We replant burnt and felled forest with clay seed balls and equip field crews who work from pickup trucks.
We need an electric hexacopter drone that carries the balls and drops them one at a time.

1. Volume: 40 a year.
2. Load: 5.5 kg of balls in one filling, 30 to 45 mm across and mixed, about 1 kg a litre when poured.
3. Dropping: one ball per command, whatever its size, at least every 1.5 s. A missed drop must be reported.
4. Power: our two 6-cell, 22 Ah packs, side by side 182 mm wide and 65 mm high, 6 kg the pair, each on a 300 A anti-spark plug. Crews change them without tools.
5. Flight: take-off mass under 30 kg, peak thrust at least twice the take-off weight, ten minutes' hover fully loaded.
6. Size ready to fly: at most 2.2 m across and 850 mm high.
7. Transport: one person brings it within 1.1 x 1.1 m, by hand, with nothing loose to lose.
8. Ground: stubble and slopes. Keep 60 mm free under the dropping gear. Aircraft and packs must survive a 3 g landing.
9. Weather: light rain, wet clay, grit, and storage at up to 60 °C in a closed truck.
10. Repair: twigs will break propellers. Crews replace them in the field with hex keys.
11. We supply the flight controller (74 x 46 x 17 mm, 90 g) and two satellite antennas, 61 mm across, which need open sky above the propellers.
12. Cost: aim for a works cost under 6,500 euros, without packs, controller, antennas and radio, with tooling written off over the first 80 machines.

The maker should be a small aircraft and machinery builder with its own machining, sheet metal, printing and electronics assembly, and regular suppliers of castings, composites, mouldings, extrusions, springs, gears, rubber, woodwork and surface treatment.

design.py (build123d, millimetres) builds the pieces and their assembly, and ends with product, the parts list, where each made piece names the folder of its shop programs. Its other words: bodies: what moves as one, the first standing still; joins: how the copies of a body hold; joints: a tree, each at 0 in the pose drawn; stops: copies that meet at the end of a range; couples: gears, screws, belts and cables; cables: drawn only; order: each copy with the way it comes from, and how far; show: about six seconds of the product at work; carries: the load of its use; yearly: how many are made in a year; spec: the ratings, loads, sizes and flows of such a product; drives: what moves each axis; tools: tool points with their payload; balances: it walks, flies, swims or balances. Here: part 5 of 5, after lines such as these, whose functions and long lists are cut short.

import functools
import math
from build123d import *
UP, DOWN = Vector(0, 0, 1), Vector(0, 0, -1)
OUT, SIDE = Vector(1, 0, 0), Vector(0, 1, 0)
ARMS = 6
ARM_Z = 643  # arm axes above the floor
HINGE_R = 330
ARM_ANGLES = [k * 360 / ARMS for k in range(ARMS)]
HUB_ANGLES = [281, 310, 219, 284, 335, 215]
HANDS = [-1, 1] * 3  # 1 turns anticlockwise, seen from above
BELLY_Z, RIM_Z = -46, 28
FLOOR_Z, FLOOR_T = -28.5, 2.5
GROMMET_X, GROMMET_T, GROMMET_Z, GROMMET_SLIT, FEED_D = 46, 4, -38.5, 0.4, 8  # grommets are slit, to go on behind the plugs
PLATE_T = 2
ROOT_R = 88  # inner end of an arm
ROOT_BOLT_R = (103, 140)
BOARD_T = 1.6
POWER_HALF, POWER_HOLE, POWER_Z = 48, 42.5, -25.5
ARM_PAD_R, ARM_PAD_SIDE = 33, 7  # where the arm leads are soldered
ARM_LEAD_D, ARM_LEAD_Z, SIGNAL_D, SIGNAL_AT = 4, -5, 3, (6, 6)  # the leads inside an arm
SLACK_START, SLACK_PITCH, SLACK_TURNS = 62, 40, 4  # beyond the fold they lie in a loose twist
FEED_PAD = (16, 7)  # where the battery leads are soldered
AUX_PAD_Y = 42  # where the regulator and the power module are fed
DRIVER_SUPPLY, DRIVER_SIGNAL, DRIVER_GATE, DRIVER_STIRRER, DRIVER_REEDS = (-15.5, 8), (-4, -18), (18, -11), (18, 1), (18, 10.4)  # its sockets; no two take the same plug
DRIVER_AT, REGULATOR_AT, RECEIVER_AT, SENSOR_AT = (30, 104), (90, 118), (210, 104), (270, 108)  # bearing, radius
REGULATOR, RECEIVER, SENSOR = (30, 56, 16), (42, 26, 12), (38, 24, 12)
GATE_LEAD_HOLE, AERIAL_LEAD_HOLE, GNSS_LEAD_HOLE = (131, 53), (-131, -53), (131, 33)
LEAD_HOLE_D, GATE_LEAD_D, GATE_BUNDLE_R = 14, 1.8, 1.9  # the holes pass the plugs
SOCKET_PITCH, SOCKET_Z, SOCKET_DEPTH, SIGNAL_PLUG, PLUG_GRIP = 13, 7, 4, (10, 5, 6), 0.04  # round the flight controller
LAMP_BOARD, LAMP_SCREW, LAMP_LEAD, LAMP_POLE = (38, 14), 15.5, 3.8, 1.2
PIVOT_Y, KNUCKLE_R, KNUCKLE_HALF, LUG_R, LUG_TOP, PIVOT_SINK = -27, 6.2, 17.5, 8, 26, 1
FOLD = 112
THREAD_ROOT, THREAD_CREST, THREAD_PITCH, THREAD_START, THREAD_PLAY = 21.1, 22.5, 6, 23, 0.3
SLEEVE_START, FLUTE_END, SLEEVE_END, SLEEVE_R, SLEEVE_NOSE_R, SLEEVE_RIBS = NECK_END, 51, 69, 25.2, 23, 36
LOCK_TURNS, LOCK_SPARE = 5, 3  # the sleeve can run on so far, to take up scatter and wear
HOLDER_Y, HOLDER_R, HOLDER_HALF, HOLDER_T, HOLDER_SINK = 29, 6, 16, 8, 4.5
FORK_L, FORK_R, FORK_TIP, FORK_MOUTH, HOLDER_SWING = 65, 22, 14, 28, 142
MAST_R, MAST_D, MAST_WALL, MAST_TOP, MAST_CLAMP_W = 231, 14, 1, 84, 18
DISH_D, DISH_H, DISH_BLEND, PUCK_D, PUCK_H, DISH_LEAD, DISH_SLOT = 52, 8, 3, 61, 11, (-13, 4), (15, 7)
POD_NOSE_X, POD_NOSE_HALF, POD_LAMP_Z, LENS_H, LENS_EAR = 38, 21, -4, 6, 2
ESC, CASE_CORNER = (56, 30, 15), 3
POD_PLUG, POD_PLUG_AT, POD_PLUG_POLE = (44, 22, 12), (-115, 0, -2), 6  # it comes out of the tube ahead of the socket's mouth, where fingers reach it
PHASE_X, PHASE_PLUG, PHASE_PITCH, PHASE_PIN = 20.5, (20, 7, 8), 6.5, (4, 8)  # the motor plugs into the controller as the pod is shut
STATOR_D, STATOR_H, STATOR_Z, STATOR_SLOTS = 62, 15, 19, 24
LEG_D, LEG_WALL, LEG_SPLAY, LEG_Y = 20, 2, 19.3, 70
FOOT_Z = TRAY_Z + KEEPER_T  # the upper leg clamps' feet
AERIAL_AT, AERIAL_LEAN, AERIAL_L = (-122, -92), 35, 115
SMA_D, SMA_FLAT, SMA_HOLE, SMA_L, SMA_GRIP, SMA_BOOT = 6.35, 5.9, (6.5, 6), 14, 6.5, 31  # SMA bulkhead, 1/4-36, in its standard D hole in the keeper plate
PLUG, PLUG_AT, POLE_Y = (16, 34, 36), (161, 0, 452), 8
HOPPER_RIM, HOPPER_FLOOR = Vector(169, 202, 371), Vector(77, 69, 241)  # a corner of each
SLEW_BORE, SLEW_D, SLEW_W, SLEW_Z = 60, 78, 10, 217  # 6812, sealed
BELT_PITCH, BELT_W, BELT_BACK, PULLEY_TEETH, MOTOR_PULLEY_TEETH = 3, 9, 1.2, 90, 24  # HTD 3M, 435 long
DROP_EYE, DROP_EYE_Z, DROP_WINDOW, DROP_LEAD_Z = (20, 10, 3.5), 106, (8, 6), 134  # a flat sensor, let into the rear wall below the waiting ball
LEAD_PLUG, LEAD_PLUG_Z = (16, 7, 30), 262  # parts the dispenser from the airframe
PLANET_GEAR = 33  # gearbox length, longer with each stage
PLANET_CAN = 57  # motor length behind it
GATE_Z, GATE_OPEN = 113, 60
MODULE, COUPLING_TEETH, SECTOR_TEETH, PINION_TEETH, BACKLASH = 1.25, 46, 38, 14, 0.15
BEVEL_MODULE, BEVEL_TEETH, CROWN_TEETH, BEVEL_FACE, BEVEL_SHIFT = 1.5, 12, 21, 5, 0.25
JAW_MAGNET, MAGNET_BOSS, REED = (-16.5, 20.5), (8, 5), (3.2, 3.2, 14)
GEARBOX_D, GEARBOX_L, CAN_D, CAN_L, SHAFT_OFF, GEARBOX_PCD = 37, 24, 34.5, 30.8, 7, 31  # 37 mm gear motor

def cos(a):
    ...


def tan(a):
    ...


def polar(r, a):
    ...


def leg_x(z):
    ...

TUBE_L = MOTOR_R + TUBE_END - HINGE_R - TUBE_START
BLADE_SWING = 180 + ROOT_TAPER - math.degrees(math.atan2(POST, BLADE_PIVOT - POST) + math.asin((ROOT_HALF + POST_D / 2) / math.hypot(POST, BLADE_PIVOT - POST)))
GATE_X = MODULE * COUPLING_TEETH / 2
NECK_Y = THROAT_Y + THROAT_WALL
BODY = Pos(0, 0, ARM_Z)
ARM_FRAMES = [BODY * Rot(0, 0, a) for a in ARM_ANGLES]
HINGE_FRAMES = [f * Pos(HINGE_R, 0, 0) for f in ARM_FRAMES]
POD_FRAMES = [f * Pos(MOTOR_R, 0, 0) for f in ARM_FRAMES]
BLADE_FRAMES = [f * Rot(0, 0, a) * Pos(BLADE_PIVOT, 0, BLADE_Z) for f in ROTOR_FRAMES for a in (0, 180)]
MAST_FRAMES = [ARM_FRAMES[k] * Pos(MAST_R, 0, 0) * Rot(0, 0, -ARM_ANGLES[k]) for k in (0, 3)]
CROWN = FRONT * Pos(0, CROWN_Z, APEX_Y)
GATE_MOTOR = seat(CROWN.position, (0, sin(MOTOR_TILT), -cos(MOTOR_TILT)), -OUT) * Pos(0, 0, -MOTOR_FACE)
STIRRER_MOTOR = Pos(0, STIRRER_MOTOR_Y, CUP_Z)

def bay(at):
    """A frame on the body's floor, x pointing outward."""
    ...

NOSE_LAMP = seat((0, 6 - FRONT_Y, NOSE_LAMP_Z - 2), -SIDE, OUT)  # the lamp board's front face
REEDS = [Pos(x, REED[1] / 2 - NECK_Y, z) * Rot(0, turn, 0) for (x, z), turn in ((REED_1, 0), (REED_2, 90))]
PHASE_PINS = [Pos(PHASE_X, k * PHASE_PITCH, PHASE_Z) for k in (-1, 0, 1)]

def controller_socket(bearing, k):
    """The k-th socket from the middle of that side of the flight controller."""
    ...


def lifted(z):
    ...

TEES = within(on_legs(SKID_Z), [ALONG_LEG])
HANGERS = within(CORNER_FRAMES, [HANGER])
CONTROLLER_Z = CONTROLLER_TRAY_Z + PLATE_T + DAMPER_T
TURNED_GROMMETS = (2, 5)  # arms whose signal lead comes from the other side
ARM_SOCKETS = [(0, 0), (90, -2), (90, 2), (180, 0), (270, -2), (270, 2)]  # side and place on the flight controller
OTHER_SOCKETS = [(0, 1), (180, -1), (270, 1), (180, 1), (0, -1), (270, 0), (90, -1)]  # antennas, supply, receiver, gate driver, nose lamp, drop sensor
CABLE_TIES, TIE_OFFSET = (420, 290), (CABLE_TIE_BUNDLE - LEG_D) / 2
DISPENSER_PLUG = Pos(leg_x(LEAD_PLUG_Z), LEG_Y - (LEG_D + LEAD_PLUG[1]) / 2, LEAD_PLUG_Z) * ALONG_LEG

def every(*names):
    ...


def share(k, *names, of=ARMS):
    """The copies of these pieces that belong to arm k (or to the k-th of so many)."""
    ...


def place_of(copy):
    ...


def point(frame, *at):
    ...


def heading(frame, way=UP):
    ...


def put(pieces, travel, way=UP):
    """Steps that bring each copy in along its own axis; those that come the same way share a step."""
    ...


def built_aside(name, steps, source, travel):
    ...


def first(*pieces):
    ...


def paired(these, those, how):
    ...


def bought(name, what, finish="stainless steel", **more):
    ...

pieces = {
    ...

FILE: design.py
    **bought("Pod clamp screw", "ISO4762 M3x16"), **bought("Pod clamp nut", "ISO10511 M3"), **bought("Pod screw", "ISO4762 M3x28", "blackened steel"),
    **bought("Lens screw", "TAPPING 2.2x9.5"), **bought("Hub screw", "ISO4762 M3x25", "blackened steel"),
    **bought("Friction ring", "ORING 16x1.3", "black rubber"), **bought("Blade screw", "ISO7380 M5x20", "blackened steel"), **bought("Leg screw", "ISO4762 M3x10"),
    **bought("Clamp insert", "INSERT M4x8", "brass"), **bought("Pinch screw", "ISO4762 M3x16"), **bought("Pinch nut", "ISO10511 M3"),
    **bought("Tray washer", "ISO7089 M4"), **bought("Tray screw", "ISO4762 M4x16"), **bought("Side bolt", "ISO7380 M5x16"),
    **bought("Side nut", "ISO7040 M5"), **bought("Shelf screw", "ISO4762 M4x14", "blackened steel"), **bought("Hanger bolt", "ISO7380 M4x12"),
    **bought("Hanger nut", "ISO10511 M4"), **bought("Isolator screw", "ISO7380 M4x12"), **bought("Lug screw", "ISO7380 M4x16"),
    **bought("Lug nut", "ISO10511 M4"), **bought("Pivot insert", "INSERT M5x10", "brass"), **bought("Jaw screw", "ISO4762 M2x8", "blackened steel"),
    **bought("Tie bolt", "ISO4762 M5x90"), **bought("Tie nut", "ISO7040 M5"), **bought("Axle insert", "INSERT M3x6", "brass"),
    **bought("Gearbox screw", "ISO7380 M3x6"), **bought("Cradle insert", "INSERT M4x8", "brass"), **bought("Cradle screw", "ISO7380 M4x10"),
    **bought("Cover screw", "TAPPING 2.2x9.5"), **bought("Sleeve ring", "ORING 30x2", "black rubber"), **bought("Pod clamp washer", "ISO7089 M3"),
    **bought("Spout screw", "ISO4762 M3x12"), **bought("Ramp insert", "INSERT M3x5", "brass"), **bought("Stirrer screw", "TAPPING 2.2x9.5"),
    **bought("Stirrer motor screw", "ISO7380 M3x10"), **bought("Pulley screw", "ISO4026 M4x5"), **bought("Finger insert", "INSERT M3x5", "brass"), **bought("Finger screw", "ISO7380 M3x6"),
    **bought("Hanger insert", "INSERT M3x4", "brass"), **bought("Hanger screw", "ISO7380 M3x5", "blackened steel"),
}

ALL_ARMS = range(ARMS)
BLADES = [f"{'Left' if HANDS[n // 2] > 0 else 'Right'} blade-{n // 4 * 2 + n % 2 + 1}" for n in range(2 * ARMS)]
BLADE_JOINTS = [f"blade {n // 2 + 1}{'ab'[n % 2]}" for n in range(2 * ARMS)]
PINCH = [every("Pinch screw"), every("Pinch nut")]
SECTORS = [["Drive sector-1", "Coupling sector-1"], ["Plain hub-1", "Coupling sector-2"]]

bodies = {"frame": ["Body-1"]}
joints, stops, drives = [], [], []
for k in ALL_ARMS:
    n, hinge = k + 1, HINGE_FRAMES[k]
    bodies[f"arm {n}"] = share(k, "Outer hinge", "Outer arm", "Tube rivet", "Pod plug", "Pod housing", "Pod clamp screw", "Pod clamp nut", "Heat sink", "Speed controller", "Pod screw", "Pod lens", "Lens bezel", "Lens screw",
                               "Lamp board", "Motor seat", "Stator", "Bearing outer ring", "Pod clamp washer", "Pod rivet", "Pod spacer", "Phase plug")
    bodies[f"sleeve {n}"] = share(k, "Lock sleeve", "Sleeve ring")
    bodies[f"holder {n}"] = share(k, "Arm holder")
    bodies[f"rotor {n}"] = share(k, "Bell", "Magnet ring", "Rotor shaft", "Rotor spacer", "Wave washer", "Circlip", "Bearing inner ring", "Hub", "Hub cap", "Hub screw", "Blade bush", "Blade washer", "Friction ring", "Blade screw")
    bodies.update({BLADE_JOINTS[b]: [BLADES[b]] for b in (2 * k, 2 * k + 1)})


def stowed(k):
    """Before arm k folds, its sleeve is run off and its blades are laid back along the tube."""
    turn = ((ARM_ANGLES[k] + 90 - HUB_ANGLES[k]) * HANDS[k]) % 360
    return {f"lock {k + 1}": 360 * LOCK_TURNS, f"rotor {k + 1}": turn, BLADE_JOINTS[2 * k]: 90, BLADE_JOINTS[2 * k + 1]: -90}


for k in ALL_ARMS:
    n, hinge, before = k + 1, HINGE_FRAMES[k], (k - 1) % ARMS
    joints += [
        {"name": f"fold {n}", "type": "hinge", "on": "frame", "moves": f"arm {n}", "at": point(hinge, 0, PIVOT_Y, 0), "axis": list(DOWN), "range": [0, FOLD],
         "after": {**stowed(k), **stowed(before), f"fold {before + 1}": 80}},  # the arms fold together: the one that this swings toward has to be well on its way
        {"name": f"lock {n}", "type": "screw", "on": f"arm {n}", "moves": f"sleeve {n}", "at": point(hinge, SLEEVE_START, 0, 0), "axis": heading(hinge, OUT), "pitch": THREAD_PITCH,
         "range": [0, 360 * LOCK_TURNS], "comes_out": True, "holds_by": [f"Sleeve ring-{n}", f"Outer arm-{n}"]},  # its ring keeps it from working loose, and by the hinge when it is off its thread
        {"name": f"holder {n}", "type": "hinge", "on": "frame", "moves": f"holder {n}", "at": point(hinge, 0, HOLDER_Y, 0), "axis": list(DOWN), "range": [0, HOLDER_SWING],
         "holds_by": [f"Arm holder-{n}", f"Inner hinge-{n}"]},
        {"name": f"rotor {n}", "type": "hinge", "on": f"arm {n}", "moves": f"rotor {n}", "at": point(POD_FRAMES[k], 0, 0, STATOR_Z), "axis": [0, 0, HANDS[k]]},
    ]
    stops += [{"joint": f"fold {n}", "at": end, "between": [f"{piece}-{n}", f"Inner hinge-{n}"]} for end, piece in ((0, "Outer arm"), (FOLD, "Outer hinge"))]
    stops += [{"joint": f"holder {n}", "at": end, "between": [f"Arm holder-{n}", f"Inner hinge-{n}"]} for end in (0, HOLDER_SWING)]
    stops += [{"joint": f"lock {n}", "at": 0, "between": [f"Lock sleeve-{n}", f"Inner hinge-{n}"]}]
    drives += [{"joint": f"rotor {n}", "by": [f"Stator-{n}", f"Magnet ring-{n}"], "rated": 2.6, "peak": 4, "speed": 6400 * 6}]
    for b in (2 * k, 2 * k + 1):
        joints += [{"name": BLADE_JOINTS[b], "type": "hinge", "on": f"rotor {n}", "moves": BLADE_JOINTS[b], "at": point(BLADE_FRAMES[b], 0, 0, 0), "axis": list(UP), "range": [-BLADE_SWING, BLADE_SWING],
                    "holds_by": [f"Friction ring-{b + 1}", BLADES[b]]}]
        stops += [{"joint": BLADE_JOINTS[b], "at": way * BLADE_SWING, "between": [BLADES[b], f"Hub-{n}"]} for way in (-1, 1)]

JAW_FITTINGS = ("Jaw screw", "Pivot bush", "Tie bolt", "Tie sleeve", "Tie nut", "Gate finger", "Finger insert", "Finger screw")
bodies["left jaw"] = ["Left jaw-1", *SECTORS[0], *share(0, *JAW_FITTINGS, of=2)]
bodies["right jaw"] = ["Right jaw-1", *SECTORS[1], *share(1, *JAW_FITTINGS, of=2), "Jaw magnet-1"]
bodies["crown wheel"] = ["Crown wheel-1", "Gate pinion-1"]
bodies["gate motor"] = ["Gear motor shaft-1", "Bevel pinion-1"]
bodies["stirrer"] = every("Stirrer", "Stirrer pulley", "Felt ring", "Stirrer screw", "Stirrer bearing outer ring")
bodies["stirrer motor"] = every("Stirrer motor shaft", "Motor pulley", "Pulley screw")
joints += [
    {"name": "gate", "type": "hinge", "on": "frame", "moves": "left jaw", "at": [-GATE_X, 0, GATE_Z], "axis": list(-SIDE), "range": [0, GATE_OPEN]},
    {"name": "right gate", "type": "hinge", "on": "frame", "moves": "right jaw", "at": [GATE_X, 0, GATE_Z], "axis": list(SIDE)},
    {"name": "crown wheel", "type": "hinge", "on": "frame", "moves": "crown wheel", "at": list(CROWN.position), "axis": list(-SIDE)},
    {"name": "gate motor", "type": "hinge", "on": "frame", "moves": "gate motor", "at": list(GATE_MOTOR.position), "axis": heading(GATE_MOTOR, DOWN)},
    {"name": "stirrer", "type": "hinge", "on": "frame", "moves": "stirrer", "at": [0, 0, SLEW_Z], "axis": list(UP)},
    {"name": "stirrer motor", "type": "hinge", "on": "frame", "moves": "stirrer motor", "at": list(STIRRER_MOTOR.position), "axis": list(UP)},
]
stops += [{"joint": "gate", "at": 0, "between": ["Tie sleeve-1", "Funnel-1"]}, {"joint": "gate", "at": GATE_OPEN, "between": ["Drive sector-1", "Funnel-1"]}]
couples = [
    {"follows": "right gate", "drive": "gate", "ratio": 1, "between": ["Coupling sector-2", "Coupling sector-1"]},
    {"follows": "crown wheel", "drive": "gate", "ratio": -SECTOR_TEETH / PINION_TEETH, "between": ["Gate pinion-1", "Drive sector-1"]},
    {"follows": "gate motor", "drive": "crown wheel", "ratio": CROWN_TEETH / BEVEL_TEETH, "between": ["Bevel pinion-1", "Crown wheel-1"]},
    {"follows": "stirrer motor", "drive": "stirrer", "between": ["Motor pulley-1", "Stirrer pulley-1"], "belt": "Stirrer belt-1"},
]
GATE_RATIO = SECTOR_TEETH / PINION_TEETH * CROWN_TEETH / BEVEL_TEETH
GATE_TORQUE = round(0.35 * GATE_RATIO * 0.85, 1)  # the driver holds the motor to its rated current, also on a stop or a caught ball
drives += [{"joint": "gate", "by": ["Gear motor-1", "Gear motor shaft-1"], "rated": GATE_TORQUE, "peak": GATE_TORQUE, "speed": round(600 / GATE_RATIO)}]
STIRRER_RATIO = PULLEY_TEETH / MOTOR_PULLEY_TEETH
STIRRER_SPEED = round(1800 / STIRRER_RATIO)
STIRRER_TORQUE = round(0.53 * STIRRER_RATIO * 0.92, 1)  # at the driver's limit, which with its scatter stays under the gearbox's 0.6 N m; bearing and felt take 0.45 N m, a full hopper 0.25, an arch 1
drives += [{"joint": "stirrer", "by": ["Stirrer gearbox-1", "Stirrer motor shaft-1"], "rated": STIRRER_TORQUE, "peak": STIRRER_TORQUE, "speed": STIRRER_SPEED}]

LEGS = every("Leg")
INSERTS = {"Body insert": ["Body-1"], "Mast insert": every("Mast clamp"), "Clamp insert": every("Leg clamp"), "Pivot insert": ["Funnel-1"], "Axle insert": ["Funnel-1"], "Cradle insert": ["Motor cradle-1"],
           "Ramp insert": ["Floor ramp-1"], "Hanger insert": every("Hanger bracket"), "Finger insert": ["Left jaw-1"] * 2 + ["Right jaw-1"] * 2}
joins = [
    *[join for name, hosts in INSERTS.items() for join in paired(every(name), hosts, "press")],  # knurled, and melted in with an iron
    *paired(every("Nose lens", "Root collar", "Lead grommet", "Arm grommet", "Floor grommet", "Gate grommet"), ["Body-1"], "glue"),
    *paired(every("Regulator", "Receiver", "Power module"), ["Body-1"], "glue"),  # on double-sided tape
    ["Damper pad-1", "Controller tray-1", "glue"], ["Flight controller-1", "Damper pad-1", "glue"],  # the pad is self-adhesive on both faces
    *paired(every("Signal plug"), ["Flight controller-1"], "press"),  # each also has a latch
    *paired(every("Cable tie"), ["Leg-2"], "tie"),
    *paired(every("Inner arm"), ["Body-1"], "glue"),  # bedded in epoxy, which fills the socket's play
    *[join for k in ALL_ARMS for join in paired(share(k, "Root sleeve"), share(k, "Inner arm"), "glue")],  # they go in while it is wet, and pin the arm
    *paired(every("Inner hinge"), every("Inner arm"), "glue"),  # bedded in epoxy before its screws go in
    *paired(every("Outer arm"), every("Outer hinge"), "glue"), *paired(every("Pod housing"), every("Outer arm"), "clamp"),
    *paired(every("Mast"), every("Mast clamp"), "glue"), *paired(every("Mast clamp"), every("Inner arm")[::3], "glue"), *paired(every("Antenna dish"), every("Mast"), "glue"),
    *paired(every("Satellite antenna"), every("Antenna dish"), "glue"),
    *paired(every("Speed controller"), every("Heat sink"), "glue"), *paired(every("Stator"), every("Motor seat"), "glue"), *paired(every("Magnet ring"), every("Bell"), "glue"),
    *paired(every("Rotor shaft"), every("Bell"), "press"), *paired(every("Circlip"), every("Rotor shaft"), "snap"),
    # The outer rings also take retaining compound, since a hot seat opens
    *[join for k in ALL_ARMS for join in paired(share(k, "Bearing outer ring"), share(k, "Motor seat"), "press") + paired(share(k, "Pod spacer"), share(k, "Pod housing"), "glue")],
    *paired(every("Phase plug"), every("Speed controller"), "press"),  # by its sprung pins
    *paired(every("Leg socket"), LEGS, "clamp"), *paired(every("Tee"), LEGS, "clamp"), *paired(every("Leg clamp"), LEGS * 2, "clamp"),
    *[join for k in (0, 1) for join in paired(share(k, "Tee", of=2), share(k, "Skid", of=2), "clamp") + paired(share(k, "Foam sleeve", of=2), share(k, "Skid", of=2), "glue")],
    ["Tray mat-1", "Keeper plate-1", "glue"],
    *paired(every("Front strap", "Rear strap"), ["Keeper plate-1"], "glue"),  # tacked to its underside against creeping; their pull goes round the plate, not through the glue
    *paired(every("Pivot bush"), SECTORS[0] + SECTORS[1], "press"),
    # Blind rivets are set by their mandrels and grip both layers
    *[[rivet, f"Hopper half-{1 + ((point(place_of(rivet), 0, 0, 0)[0]) < 0)}", "stake"] for rivet in every("Blind rivet")], *paired(every("Tube rivet", "Pod rivet"), every("Outer arm") * 2, "stake"),
    ["Bevel pinion-1", "Gear motor shaft-1", "glue"], ["Crown wheel-1", "Gate pinion-1", "glue"], ["Jaw magnet-1", "Right jaw-1", "glue"], *paired(every("Reed switch", "Drop sensor"), ["Funnel-1"], "glue"),
    ["Stirrer bearing inner ring-1", "Spout-1", "snap"], ["Stirrer bearing outer ring-1", "Stirrer pulley-1", "glue"], ["Felt ring-1", "Stirrer pulley-1", "glue"],  # the pulley comes off with its bearing
    ["Chute hose-1", "Funnel-1", "glue"], ["Hose tie-1", "Chute hose-1", "tie"],
]

# Order of assembly
order = first("Body-1") + put(every("Body insert"), 12) + put(["Nose lens-1"], 10) + put(["Lamp board-7"], 12, DOWN) + put(every("Nose lamp screw"), 10)
for k in ALL_ARMS:
    steps = first(*share(k, "Inner hinge")) + put(share(k, "Inner arm"), 50, -OUT) + put(share(k, "Hinge screw"), 8)
    if k % 3 == 0:
        mast = lambda *names: share(k // 3, *names, of=2)
        steps += built_aside(f"mast {k // 3 + 1}", first(*mast("Mast clamp")) + put(mast("Mast insert"), 8) + put(mast("Mast"), 22) + put(mast("Antenna dish"), 18) + put(mast("Satellite antenna"), 10),
                             heading(ARM_FRAMES[k], -OUT), 160) + put(mast("Mast screw"), 10)
    order += built_aside(f"inner arm {k + 1}", steps + put(share(k, "Root collar"), 100, DOWN), heading(ARM_FRAMES[k], OUT), 85) + put(share(k, "Root sleeve"), 50)
# The board goes in with all its leads, soldered on the bench; they are drawn down the arms, past the sleeves, and the slit grommets are set round them
order += put(every("Distribution board"), 60) + [{"put": share(k, "Arm grommet"), "from": heading(ARM_FRAMES[k], -OUT), "travel": 8} for k in ALL_ARMS]
order += put(every("Deck"), 20) + put(every("Root washer"), 26) + put(every("Root bolt"), 80) + put(every("Root nut"), 12)
# The other electronics go in through the deck's openings, so each can be changed with only the canopy off
order += put(every("Standoff"), 60) + put(every("Gate driver", "Regulator", "Receiver", "Power module"), 60)
order += put(every("Controller tray"), 40) + put(every("Board screw"), 60) + put(every("Damper pad"), 40) + put(every("Flight controller"), 40) + put(every("Signal plug"), 8)
order += [{"put": every("Lead grommet", "Gate grommet", "Floor grommet"), "from": list(DOWN), "travel": 20}]
order += put(every("Belly plate"), 10, DOWN) + put(every("Belly screw"), 12) + put(every("Leg socket"), 20, DOWN) + put(every("Leg screw"), 14)
for k in ALL_ARMS:
    n, outward = k + 1, heading(ARM_FRAMES[k], OUT)
    order += built_aside(f"outer arm {n}", first(*share(k, "Outer hinge")) + put(share(k, "Outer arm"), 58) + put(share(k, "Tube rivet"), 12), outward, 55)
    order += put(share(k, "Pivot nut"), 10) + put(share(k, "Pivot bolt"), 65)
    order += [{"group": f"sleeve {n}", "steps": first(*share(k, "Lock sleeve")) + put(share(k, "Sleeve ring"), 6)}]
    order += [{"put": [f"@sleeve {n}"], "path": [[v * THREAD_PITCH * LOCK_TURNS for v in outward], [v * TUBE_L for v in outward]], "lead": THREAD_PITCH, "at": point(HINGE_FRAMES[k], 0, 0, 0)}]
    order += put(share(k, "Arm holder"), 20, SIDE) + put(share(k, "Holder nut"), 10) + put(share(k, "Holder bolt"), 56)
    low, high = zip(share(k, "Bearing outer ring"), share(k, "Bearing inner ring"))
    motor = first(*share(k, "Motor seat")) + put(low, 12, DOWN) + put(high, 10) + put(share(k, "Stator"), 22) + put(share(k, "Phase plug"), 10, DOWN) + put(share(k, "Rotor spacer"), 5) + put(share(k, "Wave washer"), 5)
    motor += built_aside(f"bell {n}", first(*share(k, "Bell")) + put(share(k, "Magnet ring"), 20, DOWN) + put(share(k, "Rotor shaft"), 36), UP, 30) + put(share(k, "Circlip"), 6, DOWN)
    pod = first(*share(k, "Pod housing")) + put(share(k, "Pod spacer"), 25)
    pod += built_aside(f"sink {n}", first(*share(k, "Heat sink")) + put(share(k, "Speed controller"), 10), DOWN, 25) + built_aside(f"motor {n}", motor, UP, 22) + put(share(k, "Pod screw"), 35)
    pod += put(share(k, "Lamp board"), 8) + put(share(k, "Pod lens"), 8) + put(share(k, "Lens bezel"), 8) + put(share(k, "Lens screw"), 12)
    order += put(share(k, "Pod plug"), 100, OUT) + built_aside(f"pod {n}", pod, outward, 50) + put(share(k, "Pod rivet"), 12)
    order += put(share(k, "Pod clamp nut"), 16) + put(share(k, "Pod clamp washer"), 14) + put(share(k, "Pod clamp screw"), 30)


def pinched(start, count):
    return put(PINCH[1][start:start + count], 12) + put(PINCH[0][start:start + count], 24)


for k in (0, 1):
    half = lambda *names: share(k, *names, of=2)
    tees, upper, lower = half("Tee"), share(k, "Leg clamp", of=4), share(k + 2, "Leg clamp", of=4)
    steps = first(*half("Skid")) + put(tees[:1], 225, -SIDE) + put(tees[1:], 225, SIDE) + put(half("Foam sleeve"), 190) + put(half("Leg"), 30) + pinched(4 * k, 4)
    for clamps, start in ((lower, 16 + 4 * k), (upper, 8 + 4 * k)):
        steps += [{"put": clamps, "from": heading(TEES[2 * k]), "travel": 300}] + put([c.replace("Leg clamp", "Clamp insert") for c in clamps], 12) + pinched(start, 4)
    order += built_aside(f"landing frame {k + 1}", steps, heading(TEES[2 * k], DOWN), 45) + pinched(24 + 4 * k, 4)
keeper = first("Keeper plate-1") + put(["Tray mat-1"], 10) + [{"put": [strap], "in_place": "threaded"} for strap in every("Front strap", "Rear strap")]
tray = keeper + put(every("Aerial socket"), 16) + put(every("Aerial washer"), 15) + put(every("Aerial nut"), 15) + put(["Tray-1"], 15, DOWN)
order += built_aside("tray", tray, DOWN, 70) + put(every("Tray washer"), 5) + put(every("Tray screw"), 20) + put(every("Whip aerial"), 10, DOWN) + put(every("Battery plug"), 15, OUT)

gate = first("Funnel-1") + put(every("Pivot insert", "Axle insert"), 12) + [{"put": every("Reed switch"), "from": list(-SIDE), "travel": 8}] + put(every("Drop sensor"), 15)
for k, side in enumerate(("Left", "Right")):
    half = lambda *names: share(k, *names, of=2)
    steps = first(f"{side} jaw-1") + put(every("Jaw magnet")[:k], 6, DOWN) + put(half("Finger insert"), 12) + put(half("Gate finger"), 55, SIDE) + put(half("Finger screw"), 12)
    steps += put(SECTORS[k], 8, DOWN) + put(half("Pivot bush"), 12) + put(half("Jaw screw"), 10) + [{"put": half("Tie sleeve"), "from": list(UP), "travel": 20}] + put(half("Tie bolt"), 95) + put(half("Tie nut"), 8)
    gate += built_aside(f"{side.lower()} jaw", steps, OUT * (2 * k - 1), 80) + put(half("Pivot screw"), 26)
gate += built_aside("crown wheel", first("Gate pinion-1") + put(["Crown wheel-1"], 5), -SIDE, 18) + put(["Crown axle-1"], 20) + [{"put": ["Gear cover-1"], "path": [[0, 0, -8], [0, -30, 0]]}] + put(every("Cover screw"), 12)
steps = first("Motor cradle-1") + put(every("Cradle insert"), 10) + [{"put": ["Gear motor-1", "Gear motor shaft-1"], "from": heading(GATE_MOTOR, DOWN), "travel": 65}] + put(every("Gearbox screw"), 10) + put(["Bevel pinion-1"], 18)
gate += built_aside("gate drive", steps, heading(GATE_MOTOR, -SIDE), 40) + put(every("Cradle screw"), 14)
gate += put(every("Funnel lug"), 10) + put(every("Lug screw"), 18) + put(every("Lug nut"), 10) + put(["Chute hose-1"], 70)

hopper = first("Hopper half-1") + put(["Hopper half-2"], 20, OUT) + put(every("Seam strip"), 10) + put(["Hopper floor-1"], 10, DOWN) + put(every("Blind rivet"), 10)
spout = first("Spout-1") + put(every("Stirrer bearing inner ring", "Stirrer bearing outer ring"), 25) + put(["Stirrer pulley-1"], 25) + put(["Felt ring-1"], 8) + put(every("Stirrer gearbox", "Stirrer motor", "Stirrer motor shaft"), 25, DOWN)
spout += put(every("Stirrer motor screw"), 30) + put(["Motor pulley-1"], 25) + put(["Pulley screw-1"], 30) + [{"put": ["Stirrer belt-1"], "in_place": "wound"}]
hopper += built_aside("ramp", first("Floor ramp-1") + put(every("Ramp insert"), 8), UP, 140) + built_aside("spout", spout, DOWN, 15) + put(every("Spout screw"), 15) + put(["Stirrer-1"], 140) + put(every("Stirrer screw"), 15)
hopper += put(every("Side bracket"), 20, OUT) + put(every("Side bolt"), 18) + put(every("Side nut"), 12)
for k, hanger in enumerate(HANGERS):
    hopper += built_aside(f"hanger {k + 1}", first(f"Hanger bracket-{k + 1}") + put([f"Hanger insert-{k + 1}"], 6), heading(hanger, -SIDE), 15)
hopper += put(every("Hanger screw"), 8) + put(every("Hanger bolt"), 14) + put(every("Hanger nut"), 10)
hopper += put(every("Rope isolator"), 10, DOWN) + put(share(0, "Isolator screw", of=2), 14) + built_aside("gate", gate, DOWN, 40) + [{"put": ["Hose tie-1"], "in_place": "tied"}] + put(share(1, "Isolator screw", of=2), 14)
order += built_aside("dispenser", hopper, DOWN, 60) + put(every("Shelf screw"), 16) + [{"put": [tie], "in_place": "tied"} for tie in every("Cable tie")] + put(every("Dispenser plug"), 10, -SIDE)
order += put(every("Gasket"), 10) + put(every("Canopy"), 15) + put(every("Seal washer"), 15) + put(every("Canopy screw"), 20)
for k in ALL_ARMS:
    washers = share(k, "Blade washer")
    steps = first(*share(k, "Hub")) + put(share(k, "Blade bush"), 14) + put(washers[::2], 14) + put(share(k, "Friction ring"), 14) + put(BLADES[2 * k:2 * k + 2], 14) + put(washers[1::2], 5)
    steps += put(share(k, "Hub cap"), 8) + put(share(k, "Blade screw"), 24)
    order += built_aside(f"propeller {k + 1}", steps, UP, 15) + put(share(k, "Hub screw"), 28)

RED, DARK, PALE = "#a8242a rubber", "black rubber", "#d8d4c8 rubber"


def run(frame, *points, start=None, end=None, body="frame"):
    """A cable's points on one body. At each it heads from the one before to the next; at the ends, as given."""
    spots = [Vector(p) for p in points]
    ways = [spots[min(k + 1, len(spots) - 1)] - spots[max(k - 1, 0)] for k in range(len(spots))]
    ways[0], ways[-1] = Vector(start or ways[0]), Vector(end or ways[-1])
    return [[body, point(frame, *spot), heading(frame, way)] for spot, way in zip(spots, ways)]


def cable(d, finish, *runs):
    return {"d": d, "finish": finish, "through": [spot for one in runs for spot in one]}


def from_controller(bearing, k):
    return run(BODY * lifted(CONTROLLER_Z) * controller_socket(bearing, k), (0, 0, SIGNAL_PLUG[2] - SOCKET_DEPTH), start=UP, end=UP)


def backward(points):
    return [[body, at, [-v for v in way]] for body, at, way in points[::-1]]


def down_arm(k, y, z, pole):
    """Through the grommet, past the root sleeves and across the fold to the pod's plug. The twist in the outer tube holds 95 to 110 mm of slack; folding takes 56."""
    # A braided sleeve binds the three leads across the fold, and pushes them back into the tube as the arm opens
    arm, spin = f"arm {k + 1}", 2 * math.pi / SLACK_PITCH
    inner = run(ARM_FRAMES[k], (ROOT_R - GROMMET_T / 2, y, z), (ROOT_BOLT_R[1] + 10, y, z), (HINGE_R - FOLD_SPAN, y, z))
    outer = run(HINGE_FRAMES[k], (FOLD_SPAN, y, z), start=OUT, end=OUT, body=arm)
    for n in range(4 * SLACK_TURNS + 1):
        quarter, way = HINGE_FRAMES[k] * Rot(90 * n, 0, 0), (1, -z * spin, y * spin) if 0 < n < 4 * SLACK_TURNS else OUT
        outer += run(quarter, (SLACK_START + n * SLACK_PITCH / 4, y, z), start=way, end=way, body=arm)
    return inner + outer + run(POD_FRAMES[k] * Pos(POD_PLUG_AT), (-POD_PLUG[0] / 2, pole, 0), start=OUT, end=OUT, body=arm)


def beside_leg(z, y):
    return (leg_x(z), y, z)


# Supply rails
#   44.4 V, 90 A in hover, 270 A at the rotors' rated torque and 415 A at their peak: two 6-cell 22 Ah packs, each by a 300 A (500 A peak) plug and 6 AWG leads
#     to the distribution board, which puts them in series. A blown main fuse would drop the aircraft, so each speed controller limits its own current, and the power module watches the voltage.
#   12 V, 6 A: the regulator, fed from that board through a 3 A fuse.
#   5 V, 3 A: the power module, fed likewise; the flight controller passes it on to antennas, receiver, nose lamp and drop sensor.
# Loads
#   Rotors 1 to 6, 45 A each at rated torque and 69 A at peak: 12 AWG pair and two-core signal lead down each arm, by the pod's 75 A plug, to its 80 A speed controller.
#     The phases carry 49 and 75 A: the motor's 80 A plug and three 12 AWG wires to the stator.
#   Pod lamps, 5 V 60 mA: two cores, plugged into the speed controller. Nose lamp: two cores from the flight controller.
#   Gate motor, 12 V, limited to 0.7 A, and stirrer motor, 12 V, limited to 1.8 A: the gate driver's two fused H-bridges, by two leads each down the rear right leg and through the dispenser's plug.
#   Reed switches, in parallel: two cores to the gate driver, which passes their state on. Each closes a few degrees before a stop: the bridge brakes there, and the gate creeps onto the stop.
#   Drop sensor: three cores to the flight controller. A drop is one whole stroke, from reed to reed and back, with the stirrer running; the sensor never turns the gate.
#     It counts only if the sensor sees a ball halfway back and none at the end. If none was there, the stirrer backs half a turn and the stroke is repeated; if one stays, sowing stops.
#   Satellite antennas and receiver: a six-core lead each to the flight controller. Whip aerial: coaxial lead to the receiver.
#   Stop: the radio's disarm switch cuts all six speed controllers, the gate and the stirrer; either plug parts the battery.
FOLD_SPAN, ESC_LEAD_Z, PAD_Z = 50, 2.5, POWER_Z + PLATE_T
DRIVER_FRAME = BODY * bay(DRIVER_AT) * lifted(5 + BOARD_T)
cables = []
for k in ALL_ARMS:
    pod, arm = POD_FRAMES[k], f"arm {k + 1}"
    for y, finish in ((-ARM_PAD_SIDE, RED), (ARM_PAD_SIDE, DARK)):
        cables += [cable(ARM_LEAD_D, finish, run(ARM_FRAMES[k], (ARM_PAD_R, y, PAD_Z), (ARM_PAD_R + 16, y, PAD_Z + 16), start=UP, end=OUT), down_arm(k, y, ARM_LEAD_Z, math.copysign(POD_PLUG_POLE, y)))]
    cables += [cable(SIGNAL_D, PALE, from_controller(*ARM_SOCKETS[k]), down_arm(k, SIGNAL_AT[0] * (1 if k in TURNED_GROMMETS else -1), SIGNAL_AT[1], 0))]
    for y, d, finish in ((-POD_PLUG_POLE, ARM_LEAD_D, RED), (POD_PLUG_POLE, ARM_LEAD_D, DARK), (0, SIGNAL_D, PALE)):
        cables += [cable(d, finish, run(pod, (POD_PLUG_AT[0] + POD_PLUG[0] / 2, y, POD_PLUG_AT[2]), (-ESC[0] / 2, y, ESC_LEAD_Z), start=OUT, end=OUT, body=arm))]
    cables += [cable(ARM_LEAD_D, DARK, run(pod, pin.position + UP * PHASE_PLUG[2], (PHASE_X, pin.position.Y, STATOR_Z - 1.7), body=arm)) for pin in PHASE_PINS]
    for way, finish in ((-1, RED), (1, DARK)):  # a loop in the tub lets the sink come 25 mm down
        loop = [(-10, ESC[1] / 2, -4), (-6, 25, -4), (5, 26, 1), (10, 17, 7.2), (20, 12.7, 7.2), (27, 8, 7.2), (30, 3, 3), (34, LAMP_POLE, POD_LAMP_Z + LAMP_LEAD), (POD_NOSE_X, LAMP_POLE, POD_LAMP_Z + LAMP_LEAD)]
        cables += [cable(1.4, finish, run(pod, *[(x, way * y, z) for x, y, z in loop], start=(0, way, 0), body=arm))]
for way in (-1, 1):
    for side, finish in ((-1, RED), (1, DARK)):
        inside = [(*FEED_PAD, ARM_Z + POWER_Z - FEED_D / 2), (GROMMET_X + GROMMET_T / 2, FEED_PAD[1], ARM_Z + GROMMET_Z)]
        outside = [(89, POLE_Y, 590), (123, POLE_Y, 561), (150, POLE_Y, 524), (PLUG_AT[0], POLE_Y, PLUG_AT[2] + PLUG[2])]
        inside, outside = ([(way * x, side * y, z) for x, y, z in points] for points in (inside, outside))
        cables += [cable(FEED_D, finish, run(Location(), *inside, start=(way, 0, -0.25), end=(way, 0, -0.05)), run(Location(), *outside, start=(way, 0, -0.65), end=DOWN))]
    x, y = way * GNSS_LEAD_HOLE[0], GNSS_LEAD_HOLE[1]
    mast = run(MAST_FRAMES[way < 0], (*DISH_LEAD, MAST_TOP + DISH_H), (*DISH_LEAD, MAST_TOP - 6), (-way * 2, 11, 52), (-way * 12, 22, 22), start=DOWN)
    inside = run(BODY, (way * 196, 26, -20), (way * 162, y, -52), (way * 143, y, -59), start=(-way, 0, -1.3), end=(-way, 0, 0))
    inside += run(BODY, (x, y, BELLY_Z), (x, y, FLOOR_Z + 4))
    inside += run(BODY, (way * 112, 34, 6), (way * 70, 26, 10), start=(-way, 0, 0.4))
    cables += [cable(3, DARK, mast, inside, backward(from_controller(*OTHER_SOCKETS[way < 0])))]
cables += [
    cable(3.5, RED, run(BODY, (0, AUX_PAD_Y, PAD_Z), (0, AUX_PAD_Y + 13, PAD_Z + 13), start=UP, end=SIDE), run(BODY * bay(REGULATOR_AT), (-REGULATOR[0] / 2, 0, 9), end=OUT, start=OUT)),
    cable(3.5, RED, run(BODY, (0, -AUX_PAD_Y, PAD_Z), (0, -AUX_PAD_Y - 13, PAD_Z + 13), start=UP, end=-SIDE), run(BODY * bay(SENSOR_AT), (-SENSOR[0] / 2, 0, 7), end=OUT, start=OUT)),
    cable(3, DARK, run(BODY * bay(SENSOR_AT), (-SENSOR[0] / 2, 7, 7), (-SENSOR[0] / 2 - 3, 7, 7)), backward(from_controller(*OTHER_SOCKETS[2]))),
    cable(3, DARK, run(BODY * bay(RECEIVER_AT), (-RECEIVER[0] / 2, -4, 7), start=-OUT, end=-OUT), run(BODY, (-60, -29, -8), start=(1, 1.1, 1.4), end=(1, 1.1, 1.4)), backward(from_controller(*OTHER_SOCKETS[3]))),
    cable(3.5, RED, run(BODY * bay(REGULATOR_AT), (-REGULATOR[0] / 2, -12, 9), (-REGULATOR[0] / 2 - 14, -12, 9)), run(BODY, (36, 62, -16), start=(1, -0.6, 0), end=(1, -0.6, 0)),
          run(DRIVER_FRAME, (DRIVER_SUPPLY[0] - 14, DRIVER_SUPPLY[1] + 4, 25), start=(1, -0.7, 0.3), end=(1, -0.7, 0.3)), run(DRIVER_FRAME, (*DRIVER_SUPPLY, 11), (*DRIVER_SUPPLY, 0))),
    cable(3, DARK, from_controller(*OTHER_SOCKETS[4]), run(BODY, (62, -4, 13), start=(1, 1, 0), end=(1, 1, 0)), run(DRIVER_FRAME, (-24, -12, 26), (*DRIVER_SIGNAL, 12), (*DRIVER_SIGNAL, 0), start=(1, 0.6, -0.4), end=DOWN)),
    cable(3, DARK, from_controller(*OTHER_SOCKETS[5]), run(BODY * NOSE_LAMP, (0, LAMP_LEAD - 3, -40), (0, LAMP_LEAD - 1, -16), (0, LAMP_LEAD, -BOARD_T), end=UP)),
    cable(3, DARK, run(BODY * bay(RECEIVER_AT), (RECEIVER[0] / 2, -9, 9), start=OUT, end=OUT), run(BODY, (*AERIAL_LEAD_HOLE, FLOOR_Z), (*AERIAL_LEAD_HOLE, BELLY_Z - 4), start=DOWN, end=DOWN),
          run(Location(), (-116, -52, 560), (-108, -72, 540), (-119, -90, 524), (*AERIAL_AT, FOOT_Z + SMA_BOOT), start=(0.5, -0.2, -1), end=DOWN)),
]
MOTOR_TERMINALS = [run(GATE_MOTOR, (x, -SHAFT_OFF, -GEARBOX_L - CAN_L - 5), start=-OUT, end=-OUT) for x in (-11, 11)]
STIRRER_TERMINALS = [run(STIRRER_MOTOR, (x, 0, -PLANET_GEAR - PLANET_CAN - 5), start=SIDE, end=SIDE) for x in (12, -12)]
REED_ENDS = [(reed * Pos(0, -REED[1] / 2, way * (REED[2] / 2 - 1))).position for reed, way in zip(REEDS, (1, -1))]
SENSOR_LEAD = run(Location(), (0, 52, DROP_LEAD_Z + 4), (0, 36, DROP_LEAD_Z - 1), (0, NECK_Y - DROP_EYE[2] / 2, DROP_LEAD_Z - 10), (0, NECK_Y - DROP_EYE[2] / 2, DROP_EYE_Z + DROP_EYE[1] / 2), start=-SIDE, end=DOWN)
FROM_DRIVER = lambda socket, dy: run(DRIVER_FRAME, (socket[0], socket[1] + dy, 0), (socket[0], socket[1] + dy, 8), start=UP, end=UP)
TO_FRONT, TO_REAR = [(214, 46, 222), (160, 0, 172)], [(214, 46, 222), (160, 4, 172)]
DISPENSER_LEADS = [  # where each starts in the body, and how it hangs from the dispenser's plug
    (FROM_DRIVER(DRIVER_GATE, 0), [*TO_FRONT, (112, -50, 152), (90, -68, 105), (74, -78, 146), (54, -84, 184), (32, -88, 194)], MOTOR_TERMINALS[0]),
    (FROM_DRIVER(DRIVER_GATE, 2.5), [*TO_FRONT, (116, -48, 154), (84, -70, 145), (44, -96, 172), (16, -101, 197)], MOTOR_TERMINALS[1]),
    (FROM_DRIVER(DRIVER_REEDS, 0), [*TO_FRONT, (114, -46, 155), (88, -62, 148), (58, -70, 172), (42, -62, 184), (36, -52, 172)], run(Location(), REED_ENDS[0], start=(0, 0.6, -1), end=(0, 0.6, -1))),
    (FROM_DRIVER(DRIVER_STIRRER, 0), [*TO_REAR, (112, 10, 158), (70, 56, 150), (24, 92, 128)], STIRRER_TERMINALS[0]),
    (FROM_DRIVER(DRIVER_STIRRER, 2.5), [*TO_REAR, (112, 10, 156), (68, 54, 148), (4, 90, 128)], STIRRER_TERMINALS[1]),
    (from_controller(*OTHER_SOCKETS[6]) + run(BODY, (40, 40, 14), (90, 46, 8), start=(1, 0.3, 0), end=(1, 0, -0.3)), [*TO_REAR, (112, 10, 154), (72, 58, 152), (22, 68, 142)], SENSOR_LEAD),
]
for n, (source, loop, end) in enumerate(DISPENSER_LEADS):
    (x, y), step = polar(GATE_BUNDLE_R, 60 * n), 2 * n - 5
    hole, lie = (GATE_LEAD_HOLE[0] + x, GATE_LEAD_HOLE[1] + y), LEG_Y - math.sqrt((LEG_D / 2 + 1) ** 2 - step**2)
    top, bottom = (run(DISPENSER_PLUG, (step, 0, way * LEAD_PLUG[2] / 2), start=DOWN, end=DOWN) for way in (1, -1))
    leg = [beside_leg(z, y) for z, y in ((545, 53), (490, 52), (CABLE_TIES[0], lie), (350, 52), (CABLE_TIES[1], lie))]
    cables += [cable(GATE_LEAD_D, DARK, source, run(BODY, (*hole, FLOOR_Z + 14), (*hole, BELLY_Z - 2), start=DOWN, end=DOWN), run(Pos(step / cos(LEG_SPLAY), 0, 0), *leg, start=(0.2, 0, -1), end=(tan(LEG_SPLAY), 0, -1)), top)]
    cables += [cable(GATE_LEAD_D, DARK, bottom, run(Location(), *[Vector(p) + OUT * (n % 3 * 2 - 2) * (k < 2) for k, p in enumerate(loop)], start=(-0.6, -0.6, -1)), end)]
cables += [cable(GATE_LEAD_D, DARK, run(Location(), REED_ENDS[0] + DOWN * (REED[2] - 2), (35, -NECK_Y - 1, 132), (39, -NECK_Y - 1, 126), REED_ENDS[1], start=(0, -0.5, -1), end=(0.6, 0.4, -1)))]

SPIN = {f"rotor {k + 1}": stowed(k)[f"rotor {k + 1}"] for k in ALL_ARMS}
spun = lambda turns: {name: angle + 360 * turns for name, angle in SPIN.items()}

product = {
    "name": "Seed ball hexacopter",
    "yearly": 40,
    "pieces": pieces,
    "bodies": bodies,
    "joins": joins,
    "joints": joints,
    "stops": stops,
    "couples": couples,
    "drives": drives,
    "tools": [{"on": "Hopper floor-1", "at": [0, 0, HOPPER_FLOOR.Z + 60], "payload_kg": 5.5}],
    "balances": True,
    "cables": cables,
    "order": order,
    "carries": [{"on": ["Tray mat-1"], "newtons": 60}, {"on": ["Hopper half-1", "Hopper half-2"], "newtons": 55}],  # a 6 kg battery, 5.5 kg of balls
    "show": [
        {"move": {**spun(2), "stirrer": 360, "gate": GATE_OPEN}, "seconds": 1, "steady": True},
        {"move": {**spun(5), "stirrer": 720, "gate": 0}, "seconds": 1, "steady": True},
        {"move": {**spun(8), "stirrer": 1080, "gate": GATE_OPEN}, "seconds": 1, "steady": True},
        {"move": {**spun(10), "stirrer": 1440, "gate": 0}, "seconds": 1},
        {"move": {**{name: value for k in ALL_ARMS for name, value in stowed(k).items() if name not in SPIN}}, "seconds": 1.2},
        {"move": {f"fold {k + 1}": FOLD for k in ALL_ARMS}, "seconds": 1.6},
    ],
    "spec": {
        "grams": 15000,
        "volts": 44.4,
        "loads": [{"on": "Hub-1", "newtons": 118, "way": list(UP)}, {"on": "Keeper plate-1", "newtons": 180, "way": list(UP)}],  # a rotor's peak thrust; the straps' pull in a 3 g jolt
    },
}
